Visit note: 18 V tool brand, robotic floor vacuum

The customer sells cordless tools and wants a robotic floor vacuum under its own name, built by us under contract. Its users run offices, shops and small warehouses, and want the floors cleaned after hours, often with the lights off.

What they need:
- Body of the 500 mm class, and inside a 570 mm square over everything that sticks out. At most 230 mm high, to pass under racking, and able to turn round in a 750 mm aisle.
- At most 12 kg with batteries, so that one person can carry it.
- Runs on two of their 18 V, 6 Ah slide packs, or on either one alone. A pack is 75 x 113 x 60 mm and 0.68 kg, with a 51 mm tongue and three contacts 10 mm apart for blades of 8 x 0.8 mm.
- 3.6 hours on two packs at a mean 59 W, travelling at 0.3 m/s.
- Holds 3.0 litres of dirt, up to 1 kg, and is emptied without tools.
- Cleans a track at least 450 mm wide, right up to the walls.
- Crosses 5 mm door strips and climbs 5 degree ramps. It must stop at stairs and when it touches something.
- HEPA-filtered exhaust, and no more than 70 dB(A).
- One full run every working day. Whatever wears or clogs with hair comes out without tools.
- IEC 60335-1 and IEC 63327.

Volume is 10,000 a year. They want a factory cost of 350 euros without packs and tooling.

Our side is the usual appliance set-up: toolroom, presses, moulding shop, machining, board assembly and final assembly. Suppliers cover castings, extrusions, sintered parts, springs, rubber, foam, sheet metal, plating, motors and bearings.

The designer's answer:

Loaded with 1 kg of dirt the machine may weigh about 11.6 kg, or 114 N. A 5 degree ramp then asks for 114 x sin 5° = 10 N, and rolling resistance at 3% adds 3 N, before any brush drag. Two packs hold 2 x 18 x 6 = 216 Wh, so 3.6 hours leaves 60 W for everything. That is too little to lift grit by air alone over a 450 mm track, so brushes must do the lifting and the air only carries.

**Fitting two packs and three litres under a rack**

The dust box takes the centre, because it is the largest volume and has to lift out. Inside it is about 278 x 133 x 82 mm, which is 3.0 litres. The HEPA filter lies on top of it, under a hinged lid. Packs laid flat under the box would raise everything by their 60 mm, and the 204 mm I end up with would become 264, over the 230 limit. So the packs stand upright in the rear corners, 143 degrees round from the nose, and slide out upward. The fan sits between them, directly behind the dust box.

The drive axle goes through the centre of the plan. With the axle 150 mm further back, the nose would swing on a 400 mm radius and need an 800 mm aisle. Centred, the widest thing that swings is the side brush bristle, at 328 mm.

Navigation has to work in the dark, which rules out a camera alone. I use a bought lidar, and keep a camera as a second source. The lid occupies the middle, so the lidar stands 194 mm behind the centre, scanning at 187 mm, above the rest of the shell. A cap on three legs protects it.

**Sweeping 450 mm with a short roller**

A single 450 mm roller would need about 25 mm for its belt and 15 mm for its idle bearing, 490 mm in all. The round body is only 474 mm wide at the roller's axis. I take a 260 mm roller and two side brushes centred 167 mm out with an 88 mm sweep, which gives 510 mm and reaches 5 mm past each flank. The bristles overlap the floor by 1.5 mm and throw dirt rearward up a duct, and a rubber squeegee closes the rear of the mouth.

The roller motor is 57 mm long. In line with the roller it would cost that much brush, so it lies above and ahead, on a 48:16 tooth belt. At 3,900 rpm the roller turns at 1,300 rpm, with 20 W / 408 rad/s x 3 = 0.15 N m before losses against the 0.12 I allow.

The fan's 66 mm impeller has a tip speed of 55 m/s at 16,000 rpm. Its motor is brushless because it runs fast and all the time. The 350 euro aim keeps the other motors plain brushed ones.

**Wheels that leave room for the box**

Even a bare 44 mm motor in line with the wheel would reach in to 120 mm from the centre line, and the dust box needs 143. So each wheel hangs on an arm pivoted 66 mm ahead of the axle, with the motor beyond the pivot and three spur stages between. Moulded and sintered gears of our own design should also cost less than bought gear motors. The ratio is 54/12 x 43/11 x 56/13 = 75.8. At 0.3 m/s a 110 mm wheel turns at 52 rpm and the motor at 3,950, against its rated 5,200.

The motor gives 8 W / 545 rad/s = 14.7 mN m, or about 0.9 N m at the wheel with 80% efficiency. I rate it at 0.55, which is 10 N a wheel. At a 2 N m peak the last mesh carries 2 / 0.028 = 71 N on a 7.3 mm face, roughly 32 MPa at the tooth root. That is more than I would trust to acetal, so the last two gears are sintered steel and the first two are plastic.

A long tension spring pulls at 29 N, 57 mm above the pivot, which presses the wheel down with 29 x 57 / 66 = 25 N. The wheel can drop 25 mm, and there it still presses with about 13 N. Two wheels at a friction of 0.6 give 30 N of grip. Casters and a front roller carry the remaining weight.

**Shell and processes**

The lower housing carries everything. A 500 mm disc of 1.5 mm steel weighs 2.3 kg, against 0.9 kg for 3.5 mm of PA6-GF30. Steel would take the machine to the 12 kg limit and still lack bosses, so the floor is moulded in PA6-GF30. The upper shell and the bumper are PC-ABS.

At 10,000 a year nearly every plastic part earns its own mould; the roller's tube is sawn from an extrusion. In return the walls need about 1 degree of draft, notches where the mould halves close lean 3 to 6 degrees, and many inside corners are rounded. The upper housing needs no side cores, and its six screws come from below. The bumper is drawn forward, so its six radial sonar ports are cut afterwards in a jig. Shafts are turned, gaskets die cut, and the lid's arms and the contact blades stamped.

**Stopping**

Four floor sensors look for edges. The front one lies 38 mm ahead of the front roller. From 0.3 m/s, 30 N stops 11.6 kg in 17 mm, and 50 ms of reaction adds 15, so 32 mm is needed. The sonars slow the machine before contact. The bumper gives 4 mm, trips two switches and lands on rubber pads. A latch of plain gates, not the controller, cuts the motor supply on the stop key, an open lid, a missing box or a dropped wheel.

**Wiring, assembly, service**

The main board sits on a steel base ahead of the dust box. Pack leads run forward beside the box's well, and the key lead crosses to the lid through a rounded eye near the hinge. Wheel modules, brush chamber and fan are built on the bench and fixed from below. Then come the pack mounts, casters, board, dust box and top. The bumper goes on after the top, held by two pegs of the bottom cover. The brush cover pulls off by hand and frees the roller, each side brush has a thumb screw, and the box lifts out. Casters and front roller gather hair too, and plain E-clips or a screwed cover over the pin would call for tools. So each caster's wheel pin is held by a clip with a finger tab, and the front roller snaps out downward with its pin, from between tongues of the bottom cover that bite 0.25 mm on each side.

**Check**

- Body: met. The shell is 500 x 500 mm, and 510 x 512 mm over the bristles and the main switch, against 570. The corners over the side brushes reach 265 mm from the centre, so it can't turn while flat against a wall and must first back off 15 mm.
- Height: met at 204 mm. The taller dust box will bring it to 228, to be checked against the 230. Aisle: met, 656 mm over the bristles against 750.
- Mass: met, 10.6 kg with packs against 12.
- Packs: met for the sizes given. The bays take the given pack, and either one alone runs the machine. The tongue's section and the latch aren't given, so the mounts have to be checked on a real pack.
- Run time: 216 / 59 = 3.66 h, not shown. Even if the mean holds, it takes 98% of the nominal charge, so what the packs really give, new and aged, has to be measured. All motors at running current take 4.4 A and the logic 0.6 A, 90 W together, which gives 2.4 h. Fan and roller must therefore idle back on clean floor. To be tested.
- Speed: met, 0.3 m/s with motor speed in hand.
- Dirt: 3.0 litres gross and emptied without tools, but missed as usable volume. Above about 1.9 litres the heap reaches the inlet's sill, so a full load is to be tested. The other 1.1 litres over 278 x 133 mm take a sill 30 mm higher. The height limit leaves 26 and the flap no room above the inlet, so the box must grow by 24 and the inlet go from 100 x 18 to 150 x 12 mm, to be tested with coarse dirt.
- Track: met, 510 mm against 450. Walls: the bristles reach 5 mm past the flank; whether it can follow a wall that closely is to be tested.
- Ramp: 13 N plus brush drag against 20 N rated. Drag to be tested.
- Door strips: hard parts other than skids and wheels clear 6 mm. The 28 mm casters need a run-up at a 5 mm edge, so this is to be tested.
- Stairs and touch: 32 mm against 38 on paper going forward, to be tested. Missed in reverse: at a slant, a caster can reach an edge before the single rear sensor does. Each caster needs a floor sensor of its own at its outer rear side; their lead and the reversing speed have to be worked out. There are no brakes; the drivers short the wheel motors. Touch ahead: the bumper gives 4 mm of the 32, so how far the sonars must slow the machine has to be worked out. Touch behind: missed, as the bumper ends at the middle. The rear needs a touch strip with its own switches.
- HEPA filter: met, it lies ahead of the fan on a gasket. Noise: to be tested, with the fan on rubber and its motor boxed in.
- Daily use: missed in part. Roller, squeegee with its cover, side brushes, filter, caster wheels and front roller come out by hand, but the tyres, which also wear and gather hair, need tools. The drive wheels must be split into halves that unlatch by hand from below and drop out, as a whole one comes off inward by over 20 mm and the housing leaves 5; the latches are to be tested at the 2 N m peak. Brushed motor life is to be tested.
- Standards: to be tested. There is a stop key but no separate emergency stop. Unless IEC 63327 accepts the key, a stop button must go on top, wired to the same latch and below the lidar's beam.
- Cost: not costed; the parts list has to be priced against the 350 euros before release. Plain motors, our own gears and a roller head that doesn't float serve it.

Two more trade-offs: the lidar's legs and fins leave six narrow blind sectors, and its slot shows 6 mm of the 8 mm lenses. Its view is to be tested; if it loses range, the guard's ring must end 1.5 mm lower and the cap's edge 0.5 mm higher. Parts of the bumper's outline lie within 1 to 2 degrees of the pull, so its mould gets hardened inserts there.

The model below still lacks the caster sensors, the rear touch strip, the stop button, the box with 3.0 litres below its inlet and the drive wheels that come off by hand. I won't release it until all five are settled.

design.py (build123d, millimetres) builds the pieces and their assembly, and ends with product, the parts list, where each made piece names the folder of its shop programs. Its other words: bodies: what moves as one, the first standing still; joins: how the copies of a body hold; joints: a tree, each at 0 in the pose drawn; stops: copies that meet at the end of a range; couples: gears, screws, belts and cables; followers: pushed along until they touch; rolls: how it runs on the floor; springs: their two ends; cables: drawn only; order: each copy with the way it comes from, and how far; show: about six seconds of the product at work; along: threaded on before the wire is fixed; limbs: a latch, tab or flap that bends as part of its piece; yearly: how many are made in a year; spec: the ratings, loads, sizes and flows of such a product; drives: what moves each axis; tools: tool points with their payload. Part 1 of 5:

FILE: design.py
"""Commercial cordless robot vacuum, 500 mm class. The nose points to -y, the robot's left side is +x."""
import math
from functools import cache

from build123d import *


def polar(radius, angle):
    """A place in plan, its angle counted from the nose toward the left."""
    return radius * math.sin(math.radians(angle)), -radius * math.cos(math.radians(angle))


def toward(start, length, angle):
    return start[0] + length * math.cos(math.radians(angle)), start[1] + length * math.sin(math.radians(angle))


def slope(angle):
    return math.tan(math.radians(angle))


def both(half):
    """A symmetric outline from its +x half."""
    return [*half, *[(-p[0], *p[1:]) for p in reversed(half) if p[0]]]


def handed(points, side):
    return [(side * p[0], *p[1:]) for p in points]


def pairs(*points):
    return [(side * x, y) for x, y in points for side in SIDES]


def rect(x0, x1, y0, y1, radius=0):
    return [(x0, y0, radius), (x1, y0, radius), (x1, y1, radius), (x0, y1, radius)]


# General
WALL, THIN = 3.5, 2.5  # housings; covers and small mouldings
DRAFT, FINE_DRAFT = 1.0, 0.6  # degrees on walls; on tall ribs and cores
SHUT_OFF = 6  # degrees on the edges of notches and windows, where the halves of a mould close on each other
CORNER, RIB_ROOT = 1.75, 0.9  # radii in the inside corners of the housings, and at the roots of thin walls and ribs
SEAM = 0.3  # gap between covers that meet
GATE_ROOM = 0.6  # beside the scar of a gate
SIDES = (1, -1)  # left, right
SIDE, FRONT = Plane.YZ, Plane.XZ  # sketch planes: (y, z) at a height x; (x, z) at a height -y
BOSS, PILOT, CLEAR = 6.6, 2.3, 3.3  # for 2.9 thread-forming screws
BIG_BOSS, BIG_PILOT, BIG_CLEAR = 8.2, 3.1, 4.4  # for 3.9 thread-forming screws
WIDE_CLEAR, SLOT_PLAY = 3.6, 1.6  # between large mouldings: a coarse clearance hole
SMALL_PILOT, SMALL_CLEAR = 1.75, 2.5  # for 2.2 thread-forming screws
SPIGOT_H, SPIGOT_PLAY = 1.5, 0.12  # collars on the floor that locate what is screwed to it
PAD_D, PAD_T = 8, 3  # self-adhesive rubber pads
BOARD_T = 1.6
BARB = 1.0  # of every latch; 0.8 of it catches
SEAT_FIT, SEAT_STOCK = 0.03, 0.6  # a bearing seat is bored so much under its ring, and moulded so much smaller still

# Shell
RADIUS, HEIGHT = 250, 204
FLOOR_Z, BELT_Z, CREASE_Z, DECK_Z = 14.5, 87, 144, 167  # underside, widest line, foot of the shoulder, sunken deck
FLOOR_TOP = FLOOR_Z + WALL
MANTLE = [(243, 2), (RADIUS, BELT_Z), (248, CREASE_Z, 8), (196, 189)]  # radius and height
RIM_LINE = [(-260, 170.2), (-85, 172, 60), (-32, 176.3, 60), (10, 177, 60), (260, 175)]  # y and height of the rim and ridges
FACET_X, FACET_Z, FACET_SLOPE, FACET_SPLAY = 247.5, 126, 43, 0.8  # the flat on each shoulder
SPLIT_Y, BUMPER_END_Y = -4, -9.5  # front face of the rear housings, rear edge of the bumper
RIDGE_FOOT_X, RIM_X, RIM_R = 163, 186, 198
INNER_SHOULDER = [(236.8, BELT_Z - 5), (234, 127, WALL + CORNER), (197, DECK_Z)]  # under the bumper
INNER_SKIRT_Z, FLANK_PLAY = 123, 3  # room for the bumper to give sideways
SKIRT_NOTCH = both([(104, BELT_Z - 1), (79, 128), (46, 128), (41.5, INNER_SKIRT_Z)])  # clears the nose panel's screws
BAY_ANGLE = 143  # the packs face the centre
BAY = [(245, 176), (169, 111.5, 6), (141, 111.6, 8), (77, 159.8, 8), (64, 222, 6), (66, 270), (245, 270)]
PLINTH_Z = 181
PLINTH = both([(24, 150.5, 10), (48, 164, 10), (90, 180), (90, 262)])
PLINTH_BLEND, PLINTH_BLEND_PLAN = both([(141, 130), (141, DECK_Z - 1), (74, PLINTH_Z - 1)]), rect(52, 141, 104, 185)  # the deck climbs to the plinth along each bay
PLINTH_BACK = [(249.4, 110), (247.6, 150), (243, PLINTH_Z, 3)]

# Bumper and nose panels
BUMPER_TRAVEL, BUMPER_YAW = 4, 1  # straight back; and degrees about the far peg when a flank is touched
BUMPER_FOOT = [(-280, 12), (0, 19)]  # y and height of the lower edge
NOSE = [(246.5, 70), (243, 121), (242.5, 133, 7), (203, 170.3), (190, 170.8)]
NOSE_RECESS = both([(73, 88.5, 6), (136, 191)])  # x and z
NOSE_SEAM = both([(42, 113, 2), (51, 121.3, 2), (92.4, 121.3), (135.3, 191)])
NOSE_SLOT_X, NOSE_LEDGE_Z = 37.5, 122
CHIN = both([(108, 6), (83, 45, 2)])
CHIN_FACE = [(243.3, 5), (245.8, 37), (244.3, 46)]
POD_X, POD_Y, POD_R, POD_CREASE_Z, POD_TOP_Z, POD_LEAN, POD_BLEND = 199, -198.5, 38, 27, 42, 32, 3
SONAR_ANGLES, SONAR_Z, SONAR_FACE_R, SONAR_HOLE = (-60, -36, -12, 12, 36, 60), 63, 248.4, 20
SONAR_BOSS_D, SONAR_FLANK = 25, 62
SONAR_TAIL_D, SONAR_L = 14.6, 24  # each sensor has its driver and receiver behind the transducer
SONAR_RECESS_DEPTH, SONAR_RECESS_Z = 1.4, (46, 81.5)
SIDE_RECESS = [(134, 45, 5), (240, 45, 2), (240, 83, 2), (127, 83, 5), (119.5, 70, 6)]
SIDE_RECESS_END = [(-260, 40), (-111, 40), (-104.5, 54, 8), (-104.5, 74, 8), (-113, 88), (-260, 88)]  # y and height
CHIN_RECESS = both([(85, 43), (59, 79, 6)])
CHEEK_FACET, CHEEK_DEPTH = both([(119, 103), (147, 150)]), 1.4
NOSE_SCREWS, CHIN_SCREWS = pairs((24, 103), (68, 111)), pairs((22, 54), (76, 54))  # x and z
NOSE_LUG_R, CHIN_LUG_R, LUG_DEPTH = 244, 246, 10  # from the bumper's face to a panel's lug
GUIDE_X, GUIDE_Z, GUIDE_D, GUIDE_SEAT_Y, GUIDE_WALL_Y = 102, 60, 8, -218, -204
BRACKET_FOOT = (GUIDE_WALL_Y - 1.1, FLOOR_Z + 1)  # y and z where the face of a guide bracket starts
BUFFER_Z = 46  # rubber pads on the guide brackets, on which the bumper's posts land
BUFFER_Y = BRACKET_FOOT[0] + (BUFFER_Z - BRACKET_FOOT[1]) * slope(FINE_DRAFT)
TAB_X, TAB_W, TAB_END_Y, PEG_Y, PEG_D = 52, 14, -196, -206, 5
RUNNER_X, RUNNER_Z, RUNNER_Y, RUNNER_T = 229.5, 83.6, (-95, -12), 2  # a shelf in each flank carries the bumper's weight on the side wall
RUNNER_NOTCH, RUNNER_PAD_Y = (-74, -6), (-26, -16)
BUMPER_SWITCH_AT, BUMPER_SWITCH_Z, STRIKER_X = (172, -124), 41.3, (176, 182)  # far out, where the yaw gives the full travel

# Camera hood
HOOD_X, HOOD_FRONT_Y, HOOD_REAR_Y, HOOD_LIP_Z, HOOD_CREASE_Z, HOOD_TOP_Z = 35.5, -232, -197.5, 131, 142, 169
WINDOW_AT, WINDOW_TILT, WINDOW_W, WINDOW_L, WINDOW_T = (0, -216, 151), 31, 31, 24, 1
HOOD_SCREWS, HOOD_SEAT_Z, SHELF_Z = pairs((26, -208)), 148, INNER_SKIRT_Z + WALL
CAMERA_SCREWS, CAMERA_LEAD = pairs((8, -215)), (0, -205)

# Lid, keys and trims
LID = both([(151, -99.3, 2), (151.4, -83, 8), (161, -67, 20), (161, 99.5, 5), (136, 99.5, 10), (82, 140, 10), (54, 156, 6), (27, 143.5, 10)])
LID_GAP, TRAY_Z = 0.8, 149.5
LID_FRONT_Y, DECK_EDGE_Y = -99.3, -101.6
HINGE_X, HINGE_Y, HINGE_Z, HINGE_D, HINGE_BLOCK_W = 133, -91, 160.5, 3, 6
HINGE_SCREWS = (2.4, 11.5)  # behind the axis
ARM_T, ARM_L, ARM_NOTCH = 2, 178, 150  # the lid's steel arms: thickness, length and notch behind the axis
LID_OPEN, LID_STOP = 100, [(20.5, -12), (27.5, -19)]  # the face on which an arm's tail lands, from the axis
PLATEAU_Z = 171
PLATEAU = both([(116, 14, 14), (148, 74, 14), (76, 128, 14)])
KEY_PANEL = both([(97, 38, 3), (124, 73, 2), (66, 110, 3)])
KEY_PANEL_T, KEY_W, KEY_L = 1.2, 13, 15
KEYS = [*pairs((88, 75), (69, 75), (50, 75)), (31, 75), (-31, 66), (-31, 85)]
START_AT, START_D = (0, 76), 29
GRIP = both([(69, 120, 3), (80, 137, 3), (53, 153, 4), (27, 141.5, 6)])
GRIP_WING = [(120, 171.6), (146, 179.5, 3), (160, 179.5), (160, 160), (120, 160)]  # y and height
FRONT_TRIM = both([(74, -163, 10), (116, -134, 2), (114.5, -156, 2), (68, -183, 150), (0, -200, 150)])
TRIM_T = 1.5
LABEL_FIELD, FIELD_DEPTH = [(49, -109, 2), (121, -109, 2), (93, -141, 2), (26, -137, 2)], 0.4  # sunk into the front deck on each side
LID_STEP, LID_STEP_DEPTH = both([(38, LID_FRONT_Y - 1), (28, -88, 2)]), 0.8
LENS = [(198, 11, 3), (239, 9, 3), (236, 37, 4), (198, 67, 5)]
LENS_T = 1.5
MAGNETS, MAGNET_D, MAGNET_Z = pairs((90, 122)), 8, 160  # the lid's catch
BOX_HATCH = both([(153, -59, 8), (153, 99.6, 4), (49, 99.6, 4), (49, 127, 4)])
KEY_BOARD, KEY_BOARD_Z, KEY_SCREWS = (208, 58), 162.4, pairs((70, 50.5), (30, 99.5))
GAUGE_X, GAUGE_L, GAUGE_W = 54, 22, 8  # a sunken field for each pack's lamp
KEY_LAMPS, PIPE_D, PIPE_L = [(x, 99.5) for x in (-GAUGE_X, 0, GAUGE_X)], 3, 7
KEY_LEAD, KEY_SWITCH_H = (0, -81), 5.5
RELIEF_POSTS = ((1, -14), (-1, -31), (1, -48))  # side and y: the key lead weaves between them
LINER, LINER_Z = both([(152, -64, 10), (152, 93, 6), (118, 93, 4), (110, 109, 4)]), 151.8
LINER_SCREWS = pairs((143, -46), (45, -46), (143, 85))

# Lidar turret
LIDAR_AT, CAP_D, CAP_Z, GUARD_D = (0, 194), 94, 190.5, 84
LEG_R, LEG_ANGLES, FIN_ANGLES = 38.5, (90, 210, 330), (30, 150, 270)
LEG_TOP_Z = 193
SPRUE_R, SPRUE_ANGLE, SPRUE_D = 38.2, 255, 5  # the upper housing is filled under the guard's ring
LIDAR_SCREWS, LIDAR_SEAT_Z = pairs((41, 182), (24, 231)), 166
TOWERS = [(at, seat, roof) for x, y, seat, roof in ((113, -155, 148, DECK_Z - 1.2), (182, 86, 157, 176.3), (47, 221, 162, PLINTH_Z)) for at in pairs((x, y))]  # housing screws
TOWER_SOCKET = 3  # a funnel on each tower leads the upper housing's boss in

# Wheel modules: places are (y, z), heights are x on the left side
WHEEL_D, TYRE_T, TYRE_LUGS, TYRE_KEYS = 110, 5, 24, 8
WHEEL_X = (164, 186)
AXLE, PIVOT = (0, WHEEL_D / 2), (-66, 47)
STAGES = ((0.6, 12, 54), (1.0, 11, 43), (1.0, 13, 56))  # module, pinion and wheel teeth, from the motor on: 75.8 to 1
SHIFT, BACKLASH = 0.3, 0.15  # in modules
CENTRES = [m * (small + large) / 2 for m, small, large in STAGES]
MESH_ANGLES = (180, 145, 175)  # from each wheel to its pinion
SECOND_AT = toward(AXLE, CENTRES[2], MESH_ANGLES[2])
FIRST_AT = toward(SECOND_AT, CENTRES[1], MESH_ANGLES[1])
MOTOR_AT = toward(FIRST_AT, CENTRES[0], MESH_ANGLES[0])
CASE_ROOMS = ((AXLE, 30.2), (SECOND_AT, 23.6), (FIRST_AT, 18.2), (MOTOR_AT, 12.5))
PLATE_X, CASE_X, COVER_X, CASE_END_X = 187.5, 190, 205, 207.5
GEAR_X, GEAR_TOP_X = 191, 204.3
SLEEVE_X, AXLE_D, AXLE_FLAT, AXLE_X = 172, 8, 3.2, (163.7, 201)  # the washer seats on the axle, clear of the hub, so that the bearings stay free
AXLE_SEATS = ((CASE_X, -7), (SLEEVE_X, 7))  # mouth and depth
OUTPUT_END_X, SECOND_LEVELS, GEAR_BORE = 198.3, (8, 12.5), 6
GEAR_GATE = (6, 0)  # a pip on the first gear's web, clear of the thrust pad
GEAR_BUSH = (6.02, 3.04, 6)  # outside, bore and length as sold; pressed in, the bore closes to 3.03
CASE_SCREWS = [toward(AXLE, 33.6, 10), toward(SECOND_AT, 27, 262), toward(SECOND_AT, 27, 72), toward(MOTOR_AT, 15.9, 180)]
GUARD_R, GUARD_X = 58, 163
SLOT_Y, SLOT_Z, SLOT_W, CHEEK_W = -62, (104, 129), 7.3, 16  # the spring's roller runs up this slot as the wheel drops
TRIP_Z, TRIP_T, TRIP_W = (134, 141.5), 1.8, 4  # the rib that widens the guide's edge under the drop switch's lever
RISE, DROP = 2, 22  # degrees from the running height: 2 mm up and 25 mm down at the wheel
PIVOT_D, PIVOT_BORE, HUB_SCREW_R = 6, 6.1, 19.5
WELL_X, WELL_Y = (159, 211), (-74, 63)  # inside the wheel housing
ROOF_Z, ROOF_END_X = round(AXLE[1] + (AXLE[0] - PIVOT[0]) * slope(RISE), 1) + GUARD_R + THIN, 192
SPRING_X, ANCHOR = (CASE_X + COVER_X) / 2, (69.5, 93)
NECK_D, NECK_H = 6.2, 3  # the spring's hooks, 7.4 inside, go round these necks on the guide roller and the anchor
WELL_SCREWS = [(152.6, -22), (170, 69.5), (217.4, 32), (217.4, -32)]  # the first two stand on spigots

# Microswitch with lever
SWITCH_HX = -8.6  # lever's hinge along x
SWITCH_HY = 7.6  # lever's hinge above the mounting holes
SWITCH_REACH = 16  # lever's length from its hinge
SWITCH_LIFT = 12.5  # lever's slope at rest
SWITCH_WIDE = 3.6  # lever width
SWITCH_ROLLER = 0  # roller diameter, 0 for a plain lever
SWITCH_RISE = 0  # roller's axis above the lever
SWITCH_L = 19.8  # case length
SWITCH_H = 10.2  # case height
SWITCH_T = 6.4  # case thickness
SWITCH_BELOW = 2.9  # mounting holes above the case's foot
SWITCH_PITCH = 9.5  # between the mounting holes
SWITCH_HOLE = 2.35  # mounting hole
SWITCH_PX = -2.5  # plunger from the middle, along x
SWITCH_PD = 2  # plunger diameter
SWITCH_TX = {"COM": -8, "NO": 0.8, "NC": 8}  # terminals along x: common, normally open, normally closed
SWITCH_TERM_W = 3.2  # terminal width
SWITCH_TERM_L = 6.4  # terminal length
SWITCH_TERM_T = 0.5  # terminal thickness
SWITCH_EYE = 1.6  # hole in the terminal, 0 for none
SWITCH_SCREW = 13  # length of its two screws
SWITCH_PRESSED = 8.75  # the lever's height at the end of its travel

# Main switch in the rear wall: a rocker in the standard 19.2 x 13 cut-out
ROCKER_Z, ROCKER_RECESS = 70, 1.5
ROCKER_L, ROCKER_W, ROCKER_RIM, ROCKER_CUT_L, ROCKER_CUT_W, ROCKER_DEPTH = 21, 15, 2, 19.2, 13, 12.5
ROCKER_PANEL, ROCKER_TILT, ROCKER_TABS, ROCKER_TAB_W, ROCKER_TAB_L = (0.8, 2.5), 10, (0, 7), 4.8, 7.5

# Roller brush: places are (y, z)
ROLLER_AT, ROLLER_D, ROLLER_HALF, CORE_D, CORE_WALL = (-80, 25), 53, 130, 26, 2  # 53 over the free bristles: the floor presses them 1.5 back
BRISTLE_ROWS, BRISTLE_TWIST = 4, 90
CHAMBER_X, CHAMBER_HALF, CHAMBER_TOP, DUCT_TOP, DUCT_LEAN = (-141.5, 136.5), 31, 56, 105, 4
CHAMBER_WALL = 2.8
CHAMBER_FRONT_SCREWS, CHAMBER_REAR_SCREWS = pairs((104, -114.5), (40, -114.5)), pairs((141, -47))  # the first two stand on spigots
CHAMBER_SCREWS = [*CHAMBER_FRONT_SCREWS, *CHAMBER_REAR_SCREWS]
PORT = (100, 78, 96)  # into the dust box: width, from and to height
BRACKET_X, DRIVE_SLEEVE_X, BELT_X = (137.5, 140.5), (134.5, 146.5), 151
DRIVE_SEATS = ((DRIVE_SLEEVE_X[1], -5), (DRIVE_SLEEVE_X[0], 5))  # mouth and depth
BELT_PITCH, PULLEY_TEETH, BELT_ANGLE = 2, (48, 16), 145  # 3 to 1
BELT_CENTRES = 57.1  # for a belt of 90 teeth
ROLLER_MOTOR_AT = toward(ROLLER_AT, BELT_CENTRES, BELT_ANGLE)
BRACKET_SCREWS, BRACKET_TIE = [(140.8, -104), (140.8, -55.5)], (-114, 31)  # into the floor; into the chamber
BRACKET_FLANGES, FLANGE_H = [((-56, 35.2), (-113.5, 73.2)), ((-107.5, 20.4), (-141, 41.5))], 9  # along the belt's two spans
SLEEVE_D, PULLEY_GATE = 18.6, (11.2, 0)  # the gate's pip on the pulley runs clear of the sleeve
DOG_X, DOG_D, DOG_FLAT, DRIVE_END_X, PULLEY_END_X, PULLEY_FLAT = 126.5, 10, 3, 157, 154.5, 2.4
IDLE_BEARING_X, IDLE_CAP_X, IDLE_CAP_D = -133, -145, 18
IDLE_PIN = (14, 5)  # its length, and how deep it sits in the plug
BRUSH_COVER_Z, MOUTH_HALF, THROAT_HALF = 6.5, 22, 27
END_WALLS = (134.3, -141.2)  # of the cover, 2 thick: they shut the tunnel off from the belt and the idle end
SQUEEGEE_HALF, SQUEEGEE_T, SQUEEGEE_FOOT, SQUEEGEE_TRAIL, SQUEEGEE_Z = 132, 1.8, 6, 3, 0.2  # its lip skims the floor behind the roller
BRUSH_COVER = [(-125, -121, 6), (125, -121, 6), (159, -101, 6), (159, -41, 4), (-157, -41, 4), (-157, -101, 6)]
COVER_LATCHES = [(at, way) for y, way in ((-116.5, -1), (-45.5, 1)) for at in pairs((74, y))]

# Side brushes
BRUSH_AT, BRUSH_R, TUFTS, TUFT_DROOP, TUFT_BEND = (167, -172), 88, 8, 9, 2.6  # set at 9 degrees, the tufts press on the floor, which bends their tips up
BRUSH_TURNS = {1: -6.5, -1: -15.5}
HUB_R, HUB_Z, TUFT_Z, TUFT_D, TUFT_ROOT_R, TUFT_SPARE = 13, (8.5, 13.3), 11.35, 2.6, 7, 1.5  # the holes go deeper than the ferrules
BRUSH_STAGE = (0.8, 18, 30)  # module and teeth after the gear motor
BRUSH_CENTRES, BRUSH_LINE = BRUSH_STAGE[0] * sum(BRUSH_STAGE[1:]) / 2, 134
BRUSH_BUSH_Z = 21  # the top of its flange, on which the shaft's clip runs
BRUSH_GEAR_Z, BRUSH_CASE_Z, BRUSH_EAR_Z, BRUSH_EARS = 21.9, 35.5, 26, ((21, 20.5), (21, -20.5))
BRUSH_SHAFT_Z, BRUSH_FLAT = (8.7, 29.8), 2.4
TAP_DRILL, CENTRE_D = {3: 2.5, 4: 3.3}, 2

# Dust box, filter and fan
BOX_X, BOX_Y, BOX_Z, BOX_FLANGE, BOX_WALL = 143, (-45.3, 91.5), (23, 108), 4, 3  # front at the bottom, rear at the top
DIVIDER_Z, DIVIDER_RIM_Z = 110, 121
FILTER, FILTER_Y = (200, 90, 22), 35
FILTER_COVER = both([(109, -18, 6), (109, 88, 6), (43, 88, 6), (43, 122.5, 6)])
FOAM_T, SQUEEZED_T = 3, 2  # the gaskets under divider lid, filter and filter cover
FILTER_Z, FILTER_STEP_Z, FILTER_COVER_Z = DIVIDER_Z + THIN + SQUEEZED_T, 125, 146
COVER_SCREWS, COVER_EAR_T = pairs((116, FILTER_Y)), 3
OUTLET = rect(-28, 28, 105, 118, 3)
BOX_LATCH_X, BOX_LATCH_TAB = 80, 14
FLAP, FLAP_T, FLAP_ROOT_Z, FLAP_OPEN = rect(-PORT[0] / 2 - 4, PORT[0] / 2 + 4, PORT[1] - 3.5, PORT[2] + 8.5, 3), 0.8, PORT[2] + 1.5, 70
FLAP_STUDS = [(x, PORT[2] + 4.5) for x in (-40, 0, 40)]
MESH_INSET, LEDGE_INSET = 5, 8  # from the filter's edge: the pre-filter, and the ledge that it lies on
BOX_SENSOR_AT = (0, 92)  # a magnet on the filter cover, under a Hall switch in the lid
FAN_Z, FAN_R, FAN_Y, FAN_PLATE_Y, INLET_D = 86, 40, 125, 150, 30
FAN_SEAT_Z, FAN_PLATE_T, MOTOR_BOX_L = DIVIDER_Z - 2.8, 3, 58
IMPELLER_D, IMPELLER_Y, BLADES, BLADE_H, BLADE_R, BLADE_CENTRE = 66, 145, 9, 10, 30, (-6, 21)
FAN_SCREW_R, FAN_SCREW_ANGLES, FAN_FEET = 42.4, (90, 200, 340), pairs((27, 144))
INLET_SHAFT, GUARD_BARS = rect(-28.6, 28.6, 104, 120, 3), (-8, 0, 8)  # the gasket's land runs all round the shaft; bars keep fingers out of the eye
FAN_PADS = [*[(at, 65.5) for at in pairs((20, 117))], ((0, 203), 48.7)]  # place and top: under the gasket and under the motor
MOUNT_D, MOUNT_NECK, MOUNT_T, MOUNT_SLEEVE, MOUNT_FLANGE = 9, 6.2, 2, 4.2, 0.8  # a rubber bush on each side of the floor, on a steel sleeve

# Lower housing and what it carries
STEP_Y, REAR_FLOOR_Z = 112, 39.5
CHINE = [(235, FLOOR_Z), (244.6, 21, 5)]  # the bevel at the foot of the side wall
REAR_FLOOR_TOP = REAR_FLOOR_Z + WALL
FRONT_WALL_R, FRONT_WALL_Y, FRONT_WALL_Z, SIDE_WALL_Y = 234, -216, 40, -102
VENTS, VENT_HALF = [(x, z) for x in (-29, 29) for z in range(52, 82, 7)], 15
CASTER_AT, CASTER_TRAIL, CASTER_D, CASTER_W, CASTER_DISC_R = (96, 166), 20, 28, 16, 36
STEM_GRIP, CASTER_CLIP_Z = 16.1, REAR_FLOOR_Z + 6.5  # 0.55 of end play on the bush
CASTER_HUB_Z, CASTER_RIM_Z = (CASTER_CLIP_Z - STEM_GRIP, REAR_FLOOR_Z - 2.05), 24
FRONT_ROLLER_Y = -160
BOTTOM_COVER, BOTTOM_COVER_Z, BOTTOM_SCREWS = both([(76, -215, 8), (128, -184, 10), (128, -124, 6)]), 10.5, pairs((66, -196), (50, -136))
SKID_X, SKID = (22, 58), [(-211, BOTTOM_COVER_Z), (-172, 4, 30), (-150, 4, 30), (-127, BRUSH_COVER_Z - 0.3)]  # they lift brush hubs and brush cover over a sill
CLIFFS = [((0, -198), 0), ((196, -103), 60), ((-196, -103), -60), ((0, 228), 0)]  # place and turn
CLIFF_EAR = 15
MAIN_BOARD, MAIN_BOARD_Z, BOARD_SCREWS = (-100, 100, -194, -108), 100, pairs((84, -186), (68, -128))
BASE, BASE_T, BASE_FLANGE, SPACER_H = (-103, 103, -197, -105), 1.5, 14, 8  # the steel base under the board
BASE_Z = MAIN_BOARD_Z - SPACER_H - BASE_T
WELL_WALLS, WELL_TOP = [((44, 98), (148.1, 98)), ((146, -41), (146, 99))], 103  # round the dust box
FLOOR_RIBS = [((18, -122), (18, -186), 22), ((34, -122), (34, -156), 22), ((0, -126), (70, -126), 22), ((11, -155), (110, -155), 22), ((58, -154), (58, -188), 22),
              ((66, -128), (84, -186), 22), ((219.5, 12), (242, 12), 50), ((216, 52), (237.5, 52), 50), ((160, 86), (227.5, 86), 50), ((182, 86), (182, 110.5), 20),
              ((52, 116), (52, 236), 14), ((50, 118), (82, 118), 10), ((0, 196), (128, 196), 4), ((104, 170), (176, 170), 10)]  # from, to and height
BEAD_H, GATE_PAD = 1.5, (0, 44)
BEADS = [((0, 15), (38, 15)), ((0, 55), (38, 55)), ((37, 14), (37, 56)), ((37, 15), (136, -30)), ((37, 55), (136, 100)), ((0, 100), (137, 100)), ((0, -30), (137, -30)), ((136, -31), (136, 101))]
COMPUTER_AT, COMPUTER_Z, COMPUTER_PITCH = (-104, -130), 26, 48

# Two 18 V slide packs on rails: u runs across a bay and v outward from the centre
PACK_W, PACK_Z, PACK_BACK, PACK_FACE = 75, (58, 171), 240, 188.7
MOUNT_V, MOUNT_TOP, RAIL_U, RAIL_TOP = (176.6, 179.6), 166, 26, 160
MOUNT_SCREWS, MOUNT_TOE_V = pairs((24, 173)), 204
BLADE_U, BLADE_V, BLADE = (10, 0, -10), 185, (8, 38, 0.8)  # plus, the pack's thermistor and protection signal, minus
BLADE_Z, BLADE_FOOT, BLADE_CORNER, BLADE_EYE, CATCH_Z = REAR_FLOOR_TOP, 10.4, 1.5, (7.5, 2.5), 158
BLADE_GRIP, CELL_U, CELL_HALF, SHROUD = 0.04, (8.6, 0, -8.6), 3.5, (14.2, 193)  # a blade's press fit; each foot stands in a cell of its own, shut toward the bay
CATCH_V, LATCH_BITE, DRAIN_AT = 182.8, 2.5, (0, 232)

# Bought parts
SCREW_HEADS = {2.2: (4.2, 1.8), 2.5: (5, 2.1), 2.9: (5.5, 2.4), 3: (5.6, 2.4), 3.9: (7.4, 3.2), 4: (8, 3.1)}
MOTORS = {"wheel": (27.7, 44, 10, 2, 8, 2.5, 2.3, 12), "roller": (36, 57, 13, 2.5, 12.5, 3, 3.17, 17.5),
          "brush": (25, 52, 7, 2, 8.5, 3, 4, 12), "fan": (36, 48, 13, 2.5, 12.5, 3, 5, 21)}  # can, length, boss, its height, screw radius, thread, shaft, its length
SHAFT_FLATS, FAN_THREAD, SET_SCREW_Z = {"brush": 4, "fan": 6.2}, 7, -6.5  # where a shaft's flat begins; length of the fan shaft's M4; in the motor pulley
FAN_STEP, FAN_END_D = 5.4, 4  # the fan shaft's shoulder, and its size beyond
CLIPS = {2.3: (6, 0.6), 3.2: (7, 0.6), 4: (9, 0.7), 6: (12, 0.7)}  # by groove: outside and thickness
PINS = {3: (5, 1, 2.3), 4: (6, 1, 3.2), 6: (10, 2, 4), 8: (12, 2, 6)}  # by diameter: head, its height and groove
SPRING_D, SPRING_WIRE, SPRING_COILS, SPRING_FREE = 10, 1.3, 62, 97
BUMPER_SPRING_D, BUMPER_SPRING_WIRE, BUMPER_SPRING_FREE = 11, 0.7, 22
SMALL_BORE = 6  # shaft diameter
SMALL_OD = 10  # outside diameter
SMALL_L = 6  # length in all, flange included
SMALL_FLANGE = 14  # flange diameter
SMALL_T = 2  # flange thickness
SMALL_CH = 0.3  # chamfers
LARGE_BORE = 8  # shaft diameter
LARGE_OD = 12  # outside diameter
LARGE_L = 8  # length in all, flange included
LARGE_FLANGE = 16  # flange diameter
LARGE_T = 2  # flange thickness
LARGE_CH = 0.4  # chamfers

# Sockets on the main board: place, turn and pins
SOCKETS = {"roller": ((52, -114), 0, 2), "fan": ((31, -114), 0, 4), "keys": ((0, -114), 0, 9), "lidar": ((-22, -114), 0, 5), "rear cliff": ((-37, -114), 0, 3),
           "computer": ((-54, -114), 0, 6), "main switch": ((-68, -114), 0, 2), "camera": ((4, -188), 0, 5), "front cliff": ((-12, -188), 0, 3), "sonars": ((46, -186), 0, 4)}
for side, hand in zip(SIDES, ("left", "right")):
    SOCKETS |= {f"{hand} pack": ((side * 86, -120.5), 0, 3),
                **{f"{hand} {name}": ((side * 94, y), 90, pins) for name, y, pins in (("wheel", -133, 6), ("lamp", -147, 2), ("drop", -155, 2), ("cliff", -164, 3), ("brush", -175, 2), ("bumper", -186, 2))}}
PACK_PITCH = 3.5
KEY_SOCKET, PLUG_Z = (0, 52), MAIN_BOARD_Z + BOARD_T + 5


def outline(points, inset=0.0, height=0.0):
    """A closed wire through corners (x, y) or (x, y, radius), moved in by inset."""
    if sum(a[0] * b[1] - a[1] * b[0] for a, b in zip(points, [*points[1:], points[0]])) < 0:
        points = points[::-1]
    corners = []
    for k, point in enumerate(points):
        before, here, after = (Vector(*p[:2], height) for p in (points[k - 1], point, points[(k + 1) % len(points)]))
        a, b = (here - before).normalized(), (after - here).normalized()
        turn = math.atan2(a.cross(b).Z, a.dot(b))
        middle = Vector(-a.Y - b.Y, a.X + b.X).normalized()
        here += middle * (inset / math.cos(turn / 2))
        if len(point) > 2 and point[2]:
            radius = max(point[2] - inset * math.copysign(1, turn), 0.3)
            back = radius * abs(math.tan(turn / 2))
            corners.append((here - a * back, here + middle * math.copysign(radius / math.cos(turn / 2) - radius, turn), here + b * back))
        else:
            corners.append((here,))
    edges = []
    for corner, following in zip(corners, [*corners[1:], corners[0]]):
        if len(corner) == 3:
            edges.append(Edge.make_three_point_arc(*corner))
        edges.append(Edge.make_line(corner[-1], following[0]))
    return Wire(edges)


def block(points, start, end, draft=DRAFT, inset=0.0, on=Plane.XY):
    """An outline extruded from the height start to end, narrowing by its draft."""
    first = outline(points, inset, start)
    if not draft:
        return on * Solid.extrude(Face(first), (0, 0, end - start))
    return on * Solid.make_loft([first, outline(points, inset + abs(end - start) * slope(draft), end)], ruled=True)


def post(at, diameter, start, end, draft=DRAFT, on=Plane.XY):
    """A round boss or hole from the height start to end, narrowing by its draft."""
    base, length = Plane((*at, start), x_dir=(1, 0, 0), z_dir=(0, 0, end - start)), abs(end - start)
    if not draft:
        return on * Solid.make_cylinder(diameter / 2, length, base)
    return on * Solid.make_cone(diameter / 2, diameter / 2 - length * slope(draft), length, base)


def hole(at, diameter, start, end, on=Plane.XY):
    return post(at, diameter, start, end, 0, on)


def slot(at, width, start, end):
    """A hole drawn out along x, which takes up the scatter in its distance from the next."""
    with BuildSketch(Plane((*at, start))) as opening:
        SlotCenterToCenter(SLOT_PLAY, width)
    return Solid.extrude(opening.sketch.face(), (0, 0, end - start))


def pilot(at, mouth, depth, on=Plane.XY, diameter=PILOT):
    """A cored hole for a thread-forming screw; a negative depth runs downward."""
    return post(at, diameter + 0.08, mouth - math.copysign(0.1, depth), mouth + depth, 0.55, on)


def spigot(at, clear, floor, play=0.0):
    """A tapered collar round a screw's hole; with play, the socket that goes over it."""
    return post(at, clear + 2.2 + 2 * play, floor - 0.1, floor + SPIGOT_H + play, 10)


def bearing_seat(at, diameter, mouth, depth, on=Plane.XY, bored=True):
    """A press seat with a lead-in chamfer; a negative depth runs downward."""
    return hole(at, diameter - SEAT_FIT - (0 if bored else SEAT_STOCK), mouth, mouth + depth, on) + post(at, diameter + 0.8, mouth, mouth + math.copysign(0.9, depth), 45, on)


def latch(root, way, length, width, ramp=0, tab=0):
    """A snap arm that rises from root with its barb toward way, and the window through which the barb is moulded; with a ramp it lets go when pulled, with a tab by a finger."""
    frame = Plane(root, x_dir=(way[1], -way[0], 0), z_dir=(0, 0, 1))
    crest = length + BARB * slope(ramp)
    tip = [(-0.1, crest + 3), (-0.3, crest + tab), (-1.4, crest + tab)] if tab else [(-0.5, crest + 3.5), (-1.4, crest + 3.5)]
    profile = [(-1.8, -1), (-0.35, -1), (-0.1, length - 0.1 * slope(ramp)), (BARB, crest), (BARB, crest + 0.6), *tip]
    arm = block(profile, -width, width, 0, on=SIDE) & block(rect(-width / 2, width / 2, -5, 5), -1, crest + tab + 4)
    return frame * arm, frame * block(rect(-width / 2 - 0.4, width / 2 + 0.4, -0.36, BARB + 1.2), -4, 0.01, 0)


def spun(profile, inset=0.0):
    """A profile of (radius, z) revolved about z; its seam lies at the rear."""
    return Solid.revolve(Plane.YZ * Face(outline(profile, inset)), 360, Axis.Z)


def root_section(half, radius, way):
    """The fillet beside a wall whose face lies at half; both its ends run out into the walls."""
    profile = [(-0.3, -0.2), (1.2, -0.2), (1.2, -0.01), (-0.01, -0.01, 1), (-0.1, 1.2), (-0.3, 1.2)]
    return [(half + u * radius, way * z * abs(radius), *[r * abs(radius) for r in rest]) for u, z, *rest in profile]


def flare(at, diameter, level, radius, way=1, on=Plane.XY):
    """The rounded root of a round wall that rises from a level, or with way -1 hangs from it; a negative radius lies inside the wall."""
    return on * (Pos(*at, level) * spun(root_section(diameter / 2, radius, way)))


def footing(a, b, width, level, radius, way=1):
    """The rounded roots on both sides of a straight wall from a to b."""
    run = Vector(*b) - Vector(*a)
    return block(both(root_section(width / 2, radius, way)[1:-1]), 0, run.length, 0, on=Plane((*a, level), x_dir=Vector(0, 0, 1).cross(run), z_dir=run))


def blunt(cutter, radius, axis=Axis.Z, end=0):
    """Rounds the edges of a cutter's lowest face, or with end -1 of its highest."""
    return cutter.fillet(radius, cutter.edges().group_by(axis)[end])


def spun_in(profile, inset):
    """A solid of revolution whose mantle, given from the bottom up, is moved in by inset."""
    ring = [(-20, profile[0][1]), *profile, (-20, profile[-1][1])]
    section = Face(outline(ring, inset)) & Face(outline(rect(0, 400, -100, 400)))
    return Solid.revolve(Plane.YZ * section.face(), 360, Axis.Z)


def join(*solids):
    add(list(solids))


def cut(*solids):
    add(list(solids), mode=Mode.SUBTRACT)


def keep(solid):
    add(solid, mode=Mode.INTERSECT)


def roots(shape, axis, *levels):
    """The inside corners in which walls and ribs stand on the flat faces at these levels."""
    floors = [face for face in shape.faces().filter_by(axis) if any(abs(face.center().dot(axis.direction) - level) < 0.01 for level in levels)]
    return ShapeList(edge for floor in floors for edge in floor.edges() if edge.is_interior)


def inside_corners(shape, length):
    """The sharp inside corners of more than a length."""
    normals = {}
    for face in shape.faces():
        for edge in face.edges().filter_by(lambda edge: edge.length > length):
            normals.setdefault(edge, []).append(face.normal_at(edge @ 0.5))
    return ShapeList(edge for edge, beside in normals.items() if beside[0].get_angle(beside[-1]) > 30 and edge.is_interior)


def mirrored(shape):
    with BuildPart() as other:
        add(shape.mirror(Plane.YZ))
    return other.part


def facet(side):
    """The plane of a shoulder's flat; its z points out."""
    normal = Vector(side * math.sin(math.radians(FACET_SLOPE)), -math.sin(math.radians(FACET_SLOPE)) * slope(FACET_SPLAY), math.cos(math.radians(FACET_SLOPE)))
    return Plane((side * FACET_X, BUMPER_END_Y, FACET_Z), z_dir=normal)


def beyond_facet(side, depth):
    return block(rect(-400, 400, -400, 400), -depth, 150, 0, on=facet(side))


@cache
def skin(inset=0.0):
    """The outer form: wall, conical shoulder, its two flats and the rim."""
    with BuildPart() as form:
        add(spun_in(MANTLE, inset))
        keep(block([(-260, -20), *RIM_LINE, (260, -20)], -300, 300, 0, inset, SIDE))
        cut(*[beyond_facet(side, inset) for side in SIDES])
    return form.part


@cache
def nose(inset=0.0):
    return spun_in(NOSE, inset)


def pod(side, inset):
    """The hood over a side brush: a rounded corner with a sloping roof."""
    plan = handed([(POD_X, POD_Y, POD_R), (POD_X + 1.5, -110), (110, -110), (110, POD_Y + 3)], side)
    crease, top = POD_CREASE_Z - inset * slope(POD_LEAN / 2), POD_TOP_Z + 3
    hood = Solid.make_loft([outline(plan, inset, 0), outline(plan, inset, crease), outline(plan, inset + (top - crease) * slope(POD_LEAN), top)], ruled=True)
    hood = (hood & block([(-240, 0), (-240, POD_TOP_Z - 1), (-100, POD_TOP_Z + 1), (-100, 0)], -300, 300, 0, inset, SIDE)).solid()
    blends = [edge for edge in hood.edges() if edge.center().Z > crease - 0.1 and edge.bounding_box().size.Z < 3]
    return hood if inset else hood.fillet(POD_BLEND, blends)


def above_foot():
    return block([*BUMPER_FOOT, (BUMPER_FOOT[1][0], 220), (BUMPER_FOOT[0][0], 220)], -300, 300, 0, on=SIDE)


def sonar_plane(angle):
    """On a sonar port's face; z points out."""
    return Plane((*polar(SONAR_FACE_R, angle), SONAR_Z), x_dir=(0, 0, 1), z_dir=(*polar(1, angle), 0))


def wall_radius(z):
    (r0, z0), (r1, z1) = MANTLE[:2]
    return r0 + (r1 - r0) * (z - z0) / (z1 - z0)


def lug_face(x, radius):
    """How far ahead of the centre the lug of a nose panel lies on its boss."""
    return round(math.sqrt(radius ** 2 - x ** 2) - LUG_DEPTH)


@cache
def make_bumper(ports=True):
    """Drawn forward out of its mould; the six sonar ports are drilled afterwards."""
    cheek = spun([(251, 100), (249.2, 109), (248 - CHEEK_DEPTH, 152), (251, 152)])
    low, high = SONAR_RECESS_Z
    groove = spun([(wall_radius(low) + 1, low - 1), (wall_radius(low + 2) - SONAR_RECESS_DEPTH, low + 2), (wall_radius(high - 2) - SONAR_RECESS_DEPTH, high - 2), (wall_radius(high) + 1, high + 1)])
    groove &= block(SIDE_RECESS_END, -260, 260, 0, on=SIDE)
    with BuildPart() as room:
        add(skin(WALL))
        cut(block(NOSE_RECESS, 270, 100, FINE_DRAFT, -WALL - 0.5, FRONT) - nose(WALL - SEAM))
        join(*[pod(side, WALL) for side in SIDES])
    with BuildPart() as bumper:
        add(skin())
        cut(block(NOSE_RECESS, 270, 100, FINE_DRAFT, -0.5, FRONT) - nose())
        cut(*[groove & block(shape, 255, 80, FINE_DRAFT, -0.5, FRONT) for shape in (SIDE_RECESS, handed(SIDE_RECESS, -1), CHIN_RECESS)])
        cut(cheek & block(CHEEK_FACET, 255, 150, FINE_DRAFT, -0.5, FRONT))
        join(*[pod(side, 0) for side in SIDES])
        join(*[post((0, 0), SONAR_BOSS_D + 2 * WALL * slope(SONAR_FLANK), -WALL, 0, SONAR_FLANK, sonar_plane(a)) for a in SONAR_ANGLES])
        cut(room.part)
        keep(above_foot())
        cut(block(rect(-300, 300, BUMPER_END_Y, 300), 0, 220, 0))
        # the opening that the rim frames, and the windows for the two white panels
        cut(hole((0, 0), 2 * RIM_R, DECK_Z - 4, 200) & block(both([(RIM_X - 2.2, -210), (RIM_X + 0.8, 10)]), DECK_Z - 4, 200, 0))
        cut(block(NOSE_SEAM, 250, 100, -FINE_DRAFT, 0.6, FRONT), block(CHIN, 250, 200, -FINE_DRAFT, 0, FRONT))
        sites = [(at, radius) for group, radius in ((NOSE_SCREWS, NOSE_LUG_R), (CHIN_SCREWS, CHIN_LUG_R)) for at in group]
        join(*[post(at, BOSS, 250, lug_face(at[0], radius), on=FRONT) & hole((0, 0), 2 * radius - 2, 0, 200) for at, radius in sites])
        cut(*[pilot(at, lug_face(at[0], radius), 8, FRONT) for at, radius in sites])
        guides = pairs((GUIDE_X, GUIDE_Z))  # guide pins with their spring seats
        join(*[post(at, GUIDE_D + 4.4, 235, -GUIDE_SEAT_Y, on=FRONT) & hole((0, 0), 492, 0, 200) for at in guides])
        join(*[post(at, GUIDE_D + 0.3, -GUIDE_SEAT_Y, -GUIDE_WALL_Y - 7, FINE_DRAFT, FRONT) for at in guides])
        cut(*[post(at, 4.4, -GUIDE_WALL_Y - 8, -GUIDE_SEAT_Y + 4, FINE_DRAFT, FRONT) for at in guides])
        buffers = pairs((GUIDE_X, BUFFER_Z))  # posts that take a knock at the end of the travel
        join(*[post(at, 7.6, 235, BUMPER_TRAVEL + PAD_T - BUFFER_Y, on=FRONT) & hole((0, 0), 488, 0, 200) for at in buffers])
        cut(*[post(at, 3, -BUFFER_Y, 2 - GUIDE_SEAT_Y, FINE_DRAFT, FRONT) for at in buffers])
        (root, end), striker_z = RUNNER_Y, BUMPER_SWITCH_Z + SWITCH_T / 2
        for side in SIDES:  # runners, and strikers for the two switches
            join(block(handed(rect(RUNNER_X, 260, RUNNER_Z, RUNNER_Z + RUNNER_T), side), -end, -root, -FINE_DRAFT, on=FRONT) & skin(1.5),
                 block(handed(rect(*STRIKER_X, striker_z - 1, striker_z + 1), side), SWITCH_PRESSED + BUMPER_TRAVEL - BUMPER_SWITCH_AT[1], 180, -FINE_DRAFT, on=FRONT) & skin(1.5))
        if ports:
            cut(*[hole((0, 0), SONAR_HOLE, -8, 2, sonar_plane(a)) for a in SONAR_ANGLES])
    return bumper.part


def lug_bridge(at, radius, edge_z):
    """Reaches back from a panel's edge, past the bumper's wall."""
    face, way = lug_face(at[0], radius), math.copysign(1, at[1] - edge_z)
    return block(rect(at[0] - 5.4, at[0] + 5.4, edge_z - way * 2.8, edge_z + way * 3), face + 14, face - THIN, on=FRONT) & hole((0, 0), 2 * radius - 4.6, 0, 200)


def lug_plate(at, radius, edge_z):
    """Lies on a boss of the bumper."""
    face, way = lug_face(at[0], radius), math.copysign(1, at[1] - edge_z)
    return block(rect(at[0] - 4.6, at[0] + 4.6, edge_z - way * 2, at[1] + way * 4.5, 1), face, face - THIN, on=FRONT) - hole(at, CLEAR, face + 1, face - 4, FRONT)


@cache
def make_nose_panel():
    scoop = both([(NOSE_SLOT_X, -229), (NOSE_SLOT_X + 12, -243), (NOSE_SLOT_X + 12, -260)])
    ledge = [(-250, 113.5), (-229, NOSE_LEDGE_Z), (-180, NOSE_LEDGE_Z + 0.7), (-180, 200), (-250, 200)]
    with BuildPart() as panel:
        add(nose())
        cut(block(scoop, 100, 200, 0) & block(ledge, -80, 80, 0, on=SIDE))
        cut(nose(THIN) - (block(scoop, 100, 200, 0, -THIN) & block(ledge, -80, 80, 0, -THIN, SIDE)))
        lugs = [(at, NOSE_LUG_R, NOSE_SEAM[0 if abs(at[0]) < NOSE_SLOT_X else 1][1] + 0.7) for at in NOSE_SCREWS]
        join(*[lug_bridge(*lug) for lug in lugs])
        keep(block(NOSE_SEAM, 250, 100, -FINE_DRAFT, 0.6 + SEAM, FRONT))
        cut(hole((0, 0), 2 * RIM_R, DECK_Z - 4, 200))
        cut(block(rect(-NOSE_SLOT_X, NOSE_SLOT_X, NOSE_LEDGE_Z - 0.4, 200), 232, 150, -FINE_DRAFT, on=FRONT))
        join(*[lug_plate(*lug) for lug in lugs])
    return panel.part


def tab_slot(x, bottom):
    return block(rect(x - PEG_D / 2 - 0.2, x + PEG_D / 2 + 0.2, PEG_Y - PEG_D / 2 - BUMPER_TRAVEL - 0.6, PEG_Y + PEG_D / 2, 1.5), bottom, FLOOR_TOP + 4.6, 0)


@cache
def make_chin_panel():
    with BuildPart() as panel:
        add(spun_in(CHIN_FACE, 0))
        cut(spun([(0, 0), *[(r - THIN, z) for r, z in CHIN_FACE], (0, 50)]))
        lugs = [(at, CHIN_LUG_R, CHIN[1][1]) for at in CHIN_SCREWS]
        join(*[lug_bridge(*lug) for lug in lugs])
        keep(block(CHIN, 250, 200, -FINE_DRAFT, SEAM, FRONT))
        keep(above_foot())
        join(*[lug_plate(*lug) for lug in lugs])
        for side in SIDES:  # tabs whose slots hold the bumper on the pegs
            join(block(handed(rect(TAB_X - TAB_W / 2, TAB_X + TAB_W / 2, FLOOR_TOP + 0.1, FLOOR_TOP + 4.5), side), 246, -TAB_END_Y, FINE_DRAFT, on=FRONT) & hole((0, 0), 486, 0, 40))
            cut(tab_slot(side * TAB_X, FLOOR_Z))
        # ribs that back the panel on the housing's front wall, just beyond the pads' stop
        join(*[block(rect(x - 0.95, x + 0.95, 16, CHIN[1][1] - 1.5), 246, BUMPER_TRAVEL + 1 - FRONT_WALL_Y, FINE_DRAFT, on=FRONT) & hole((0, 0), 487.4, 0, 50) for x, _ in CHIN_SCREWS])
    return panel.part

@cache
def make_sonar_bezel():
    """Rubber grommet, drawn as moulded: it grips a transducer between two lips and hooks behind the bumper's wall; z = 0 is the port's face."""
    neck, bore = SONAR_HOLE / 2 + 0.1, 7.8
    with BuildPart() as bezel:
        with BuildSketch(Plane.XZ):
            Polygon((7.2, 0.9), (8, 1.6), (10.6, 1.6), (11.8, 0.8), (11.8, 0), (neck, 0), (neck, -4.9), (neck + 0.6, -5.4), (neck - 0.7, -8.5), (neck - 0.9, -13.2), (bore - 0.3, -13.2), (bore - 0.3, -12.3), (bore, -12), (bore, -0.4), (7.2, -0.4), align=None)
        revolve(axis=Axis.Z)
        cut(block(rect(-12, 12, -4.5, 4.5), -14, -8.5))  # leaves two tongues at the rear
    return bezel.part


def window_plane():
    return Plane(WINDOW_AT, x_dir=(1, 0, 0), z_dir=(0, -math.sin(math.radians(WINDOW_TILT)), math.cos(math.radians(WINDOW_TILT))))


def hood_form(inset):
    side_view = [(HOOD_FRONT_Y - 0.5, 110), (HOOD_FRONT_Y, HOOD_CREASE_Z, 3), (-202, HOOD_TOP_Z, 3), (HOOD_REAR_Y, HOOD_TOP_Z), (HOOD_REAR_Y + 1, 110)]
    plan = both([(HOOD_X - 0.6, HOOD_FRONT_Y - 2, 4), (HOOD_X, HOOD_REAR_Y + 4)])
    recess = block(rect(-WINDOW_W / 2, WINDOW_W / 2, -WINDOW_L / 2, WINDOW_L / 2), -inset, 14, -50, -0.3 - inset / 2, window_plane())
    return (block(side_view, -50, 50, 0, inset, SIDE) & block(plan, 110, 175, DRAFT, inset - 0.3)) - recess


@cache
def make_camera_hood():
    with BuildPart() as hood:
        add(hood_form(0))
        cut(hood_form(2), block(rect(-50, 50, -250, -150), 100, SHELF_Z, 0))
        join(*[post(at, BOSS, 170, HOOD_SEAT_Z) & hood_form(1) for at in HOOD_SCREWS])
        cut(*[pilot(at, HOOD_SEAT_Z, 11) for at in HOOD_SCREWS])
        cut(block(rect(-50, 50, -250, -222), 100, HOOD_LIP_Z, DRAFT, -0.6))  # the receiver strip fills this notch
        cut(post((0, WINDOW_AT[1]), 12, 140, 160))
    return hood.part


@cache
def make_camera_window():
    with BuildPart() as window:
        with BuildSketch():
            RectangleRounded(WINDOW_W, WINDOW_L, 1)
        extrude(amount=WINDOW_T)
        with BuildSketch(Plane.XY.offset(WINDOW_T)):
            Circle(6.5)
            Circle(5, mode=Mode.SUBTRACT)
        extrude(amount=0.4, taper=20)
    return window.part


@cache
def make_receiver_strip():
    """Tinted window for the remote's receiver, under the hood's lip."""
    plan = both([(HOOD_X - 1.2, HOOD_FRONT_Y + 0.6, 3), (HOOD_X - 1, -222.3)])
    with BuildPart() as strip:
        add(block(plan, HOOD_LIP_Z, NOSE_LEDGE_Z + 1.2))
        cut(blunt(block(rect(-HOOD_X + 3, HOOD_X - 3, HOOD_FRONT_Y + 2.6, -224.2, 1.2), HOOD_LIP_Z + 1, NOSE_LEDGE_Z + 2.8), RIB_ROOT))
    return strip.part


@cache
def upper_form(inset):
    deck = block(both([(RIDGE_FOOT_X, DECK_Z, 4), (RIDGE_FOOT_X + 30, DECK_Z + 30)]), -300, 300, 0, -inset, FRONT)
    ramp = block([(-104, 150), (-104, DECK_Z - 1), (-32, RIM_LINE[2][1] - 0.6), (20, RIM_LINE[2][1]), (20, 150)], -300, 300, 0, inset, SIDE)
    with BuildPart() as form:
        add(skin(inset))
        keep(block(rect(-300, 300, SPLIT_Y, 300), BELT_Z - 5, 200, FINE_DRAFT, inset))
        shoulder = spun_in(INNER_SHOULDER, inset) & block(rect(-300, 300, -300, 20), BELT_Z - 5, 200, 0)
        join(shoulder.cut(*[beyond_facet(side, WALL + FLANK_PLAY + inset) for side in SIDES]))
        join(post((0, 0), 2 * (RIM_R - 4.5 - inset), 155, 185) & block(rect(FLANK_PLAY - RIM_X, RIM_X - FLANK_PLAY, -150, 15), 155, 185, DRAFT, inset) & ramp)
        cut(deck)
        join(block(PLINTH, DECK_Z - 30, 190, 12, inset - 30 * slope(12)) & spun_in(PLINTH_BACK, inset))
        join(*[block(PLINTH_BLEND, -90, -200, 0, inset, FRONT) & block(handed(PLINTH_BLEND_PLAN, side), DECK_Z - 30, 190, DRAFT, inset) for side in SIDES])
        cut(*[block(handed(BAY, side), BELT_Z - 10, 200, -DRAFT, -inset) for side in SIDES])
    return form.part


def lid_well(inset):
    return block([(x, DECK_EDGE_Y + LID_GAP if y == LID_FRONT_Y else y, r) for x, y, r in LID], DECK_Z + 20, TRAY_Z - inset, DRAFT, -LID_GAP - inset - 20 * slope(DRAFT))


def lens_form(side, inset, top, depth):
    return block(handed(LENS, side), 190, 120, DRAFT, inset - 0.6) & beyond_facet(side, depth) - beyond_facet(side, top)


def hinge_blocks():
    """One on each side of each arm."""
    return pairs(*[(HINGE_X + way * ((ARM_T + HINGE_BLOCK_W) / 2 + SEAM), HINGE_Y) for way in SIDES])


def hinge_screws():
    return [(x, y + behind) for x, y in hinge_blocks() for behind in HINGE_SCREWS]


def at_hinge(points, x, width, start, end):
    """A shape across an arm, given from the hinge's axis; it narrows from the height start to end."""
    shape = block([(HINGE_Y + y, HINGE_Z + z) for y, z in points], x - 5, x + 5, 0, on=SIDE)
    return shape & block(rect(x - width / 2, x + width / 2, HINGE_Y - 40, HINGE_Y + 40), HINGE_Z + start, HINGE_Z + end)


@cache
def make_upper_housing():
    shelf = rect(-HOOD_X - 0.6, HOOD_X + 0.6, -245, HOOD_REAR_Y + 1.3)
    with BuildPart() as room:
        add(upper_form(WALL))
        cut(lid_well(WALL), block(shelf, INNER_SKIRT_Z, 180, -DRAFT, -WALL))
    with BuildPart() as housing:
        add(upper_form(0))
        cut(lid_well(0), block(shelf, SHELF_Z, 180, -DRAFT), room.part)
        cut(block(rect(-300, 300, -300, 300), 0, BELT_Z, 0), block(SKIRT_NOTCH, 250, 190, 0, on=FRONT))
        cut(block(rect(-NOSE_SLOT_X - 16, NOSE_SLOT_X + 16, -250, -221.5), 120, 150, -SHUT_OFF))
        join(block(BOX_HATCH, TRAY_Z - 1, 120, FINE_DRAFT, -THIN - 0.6))
        # radii in the lid's well, at its collar, under the deck, and where the flanks meet their front faces and the bays
        fillet(roots(housing.part, Axis.Z, TRAY_Z), CORNER)
        fillet(roots(housing.part, Axis.Z, TRAY_Z - WALL), THIN / 4)
        fillet(roots(housing.part, Axis.Z, DECK_Z - WALL).filter_by(Axis.X).filter_by(lambda edge: edge.length > 40), CORNER)
        for front, rear, length in ((SPLIT_Y - 1, SPLIT_Y + 1, 8), (SPLIT_Y + WALL, SPLIT_Y + WALL + 1, 30), (120, 140, 40)):
            fillet([edge for edge in inside_corners(housing.part, length) if abs((edge @ 0.5).X) > RIM_X and front < (edge @ 0.5).Y < rear], CORNER)
        join(*[block(rect(x - 1.1, x + 1.1, y, DECK_EDGE_Y - 1), DECK_Z - 2, TRAY_Z, FINE_DRAFT) for x, y in pairs((18, -194), (56, -168), (94, -144), (140, -130))],  # ribs
             *[block(handed(rect(163.5, x, y - 1.1, y + 1.1), side), DECK_Z + 9, 135, FINE_DRAFT) & upper_form(1.5) for x, y in ((246, 3), (240, 74), (226, 100)) for side in SIDES],
             *[post(at, BIG_BOSS, roof - 1, seat, FINE_DRAFT) for at, seat, roof in TOWERS],
             *[post(at, BOSS, PLINTH_Z - 1, LIDAR_SEAT_Z) for at in LIDAR_SCREWS],
             *[post(at, 11.6, SHELF_Z - 1, HOOD_SEAT_Z) for at in HOOD_SCREWS],
             *[post(at, MAGNET_D + 4.4, TRAY_Z - 1, MAGNET_Z) for at in MAGNETS])
        cut(block(BOX_HATCH, TRAY_Z + 1, 110, FINE_DRAFT, -0.3), block(rect(-56, 56, 104, 135), 119, 132, SHUT_OFF),
            *[pilot(at, seat, roof - seat - 2.2, diameter=BIG_PILOT) for at, seat, roof in TOWERS],
            *[pilot(at, LIDAR_SEAT_Z, 12.5) for at in LIDAR_SCREWS],
            *[post(at, 7.4, INNER_SKIRT_Z - 1, HOOD_SEAT_Z - THIN) for at in HOOD_SCREWS],
            *[post(at, MAGNET_D, TRAY_Z - 4, MAGNET_Z - 5) for at in MAGNETS])
        (near, high), (far, low) = LID_STOP
        for x in (HINGE_X, -HINGE_X):  # a slot for each arm's tail, and the buttress that stops it
            cut(at_hinge([(-16, -2), (near, -2), (near, high), (far, low), (-16, low)], x, ARM_T + 1.4, low - 1, 0),
                block(rect(x - ARM_T / 2 - 0.5, x + ARM_T / 2 + 0.5, HINGE_Y - 15, DECK_EDGE_Y + 2), HINGE_Z - 2, TRAY_Z - WALL - 1, -SHUT_OFF))
            join(at_hinge([(near + 1.5, high - 1.5), (far + 2.5, low - 2.5), (far + 2.5, high - 1.5)], x, ARM_T + 2.6, high, low - 3))
        cut(post(LIDAR_AT, 68, 170, 190), *[hole(toward(LIDAR_AT, LEG_R, a), SMALL_CLEAR, 170, 190) for a in LEG_ANGLES],
            *[hole(at, CLEAR, 140, 150) for at in HOOD_SCREWS], *[hole(at, SMALL_CLEAR, 120, 128) for at in CAMERA_SCREWS], post(CAMERA_LEAD, 8, 120, 128),
            *[hole(at, SMALL_CLEAR, TRAY_Z - 4, TRAY_Z) for at in hinge_screws()],
            *[hole(at, MAGNET_D + 0.1, MAGNET_Z - 3, MAGNET_Z + 1) for at in MAGNETS])
        # a rounded eye that passes the key lead's plug; the lead slides in it as the lid opens
        cut(Pos(*KEY_LEAD, TRAY_Z - WALL / 2) * spun([(0, -2), (11.2, -2), (9, 0, 1.6), (11.2, 2), (0, 2)]))
        cut(block(FRONT_TRIM, DECK_Z + 1, DECK_Z - 1.2, 0, -SEAM), *[block(handed(LABEL_FIELD, side), DECK_Z + 0.1, DECK_Z - FIELD_DEPTH, 20) for side in SIDES])
        cut(*[lens_form(side, -GATE_ROOM, -1, LENS_T) for side in SIDES])
        cut(*[block(handed(LENS, side), 190, 120, DRAFT, 3) for side in SIDES])
    return housing.part


@cache
def make_shoulder_lens():
    with BuildPart() as lens:
        add(lens_form(1, 0, 0, LENS_T))
    return lens.part


def make_right_shoulder_lens():
    return mirrored(make_shoulder_lens())


@cache
def make_front_trim():
    with BuildPart() as trim:
        add(block(FRONT_TRIM, DECK_Z - 1.2, DECK_Z - 1.2 + TRIM_T))
    return trim.part


def key_form(at, start, end, inset=0.0):
    return block(rect(at[0] - KEY_W / 2, at[0] + KEY_W / 2, at[1] - KEY_L / 2, at[1] + KEY_L / 2, 4), start, end, 2, inset)


def key_holes(start, end):
    return [*[key_form(at, start, end, -0.5) for at in KEYS], post(START_AT, START_D + 1, start, end, 2)]
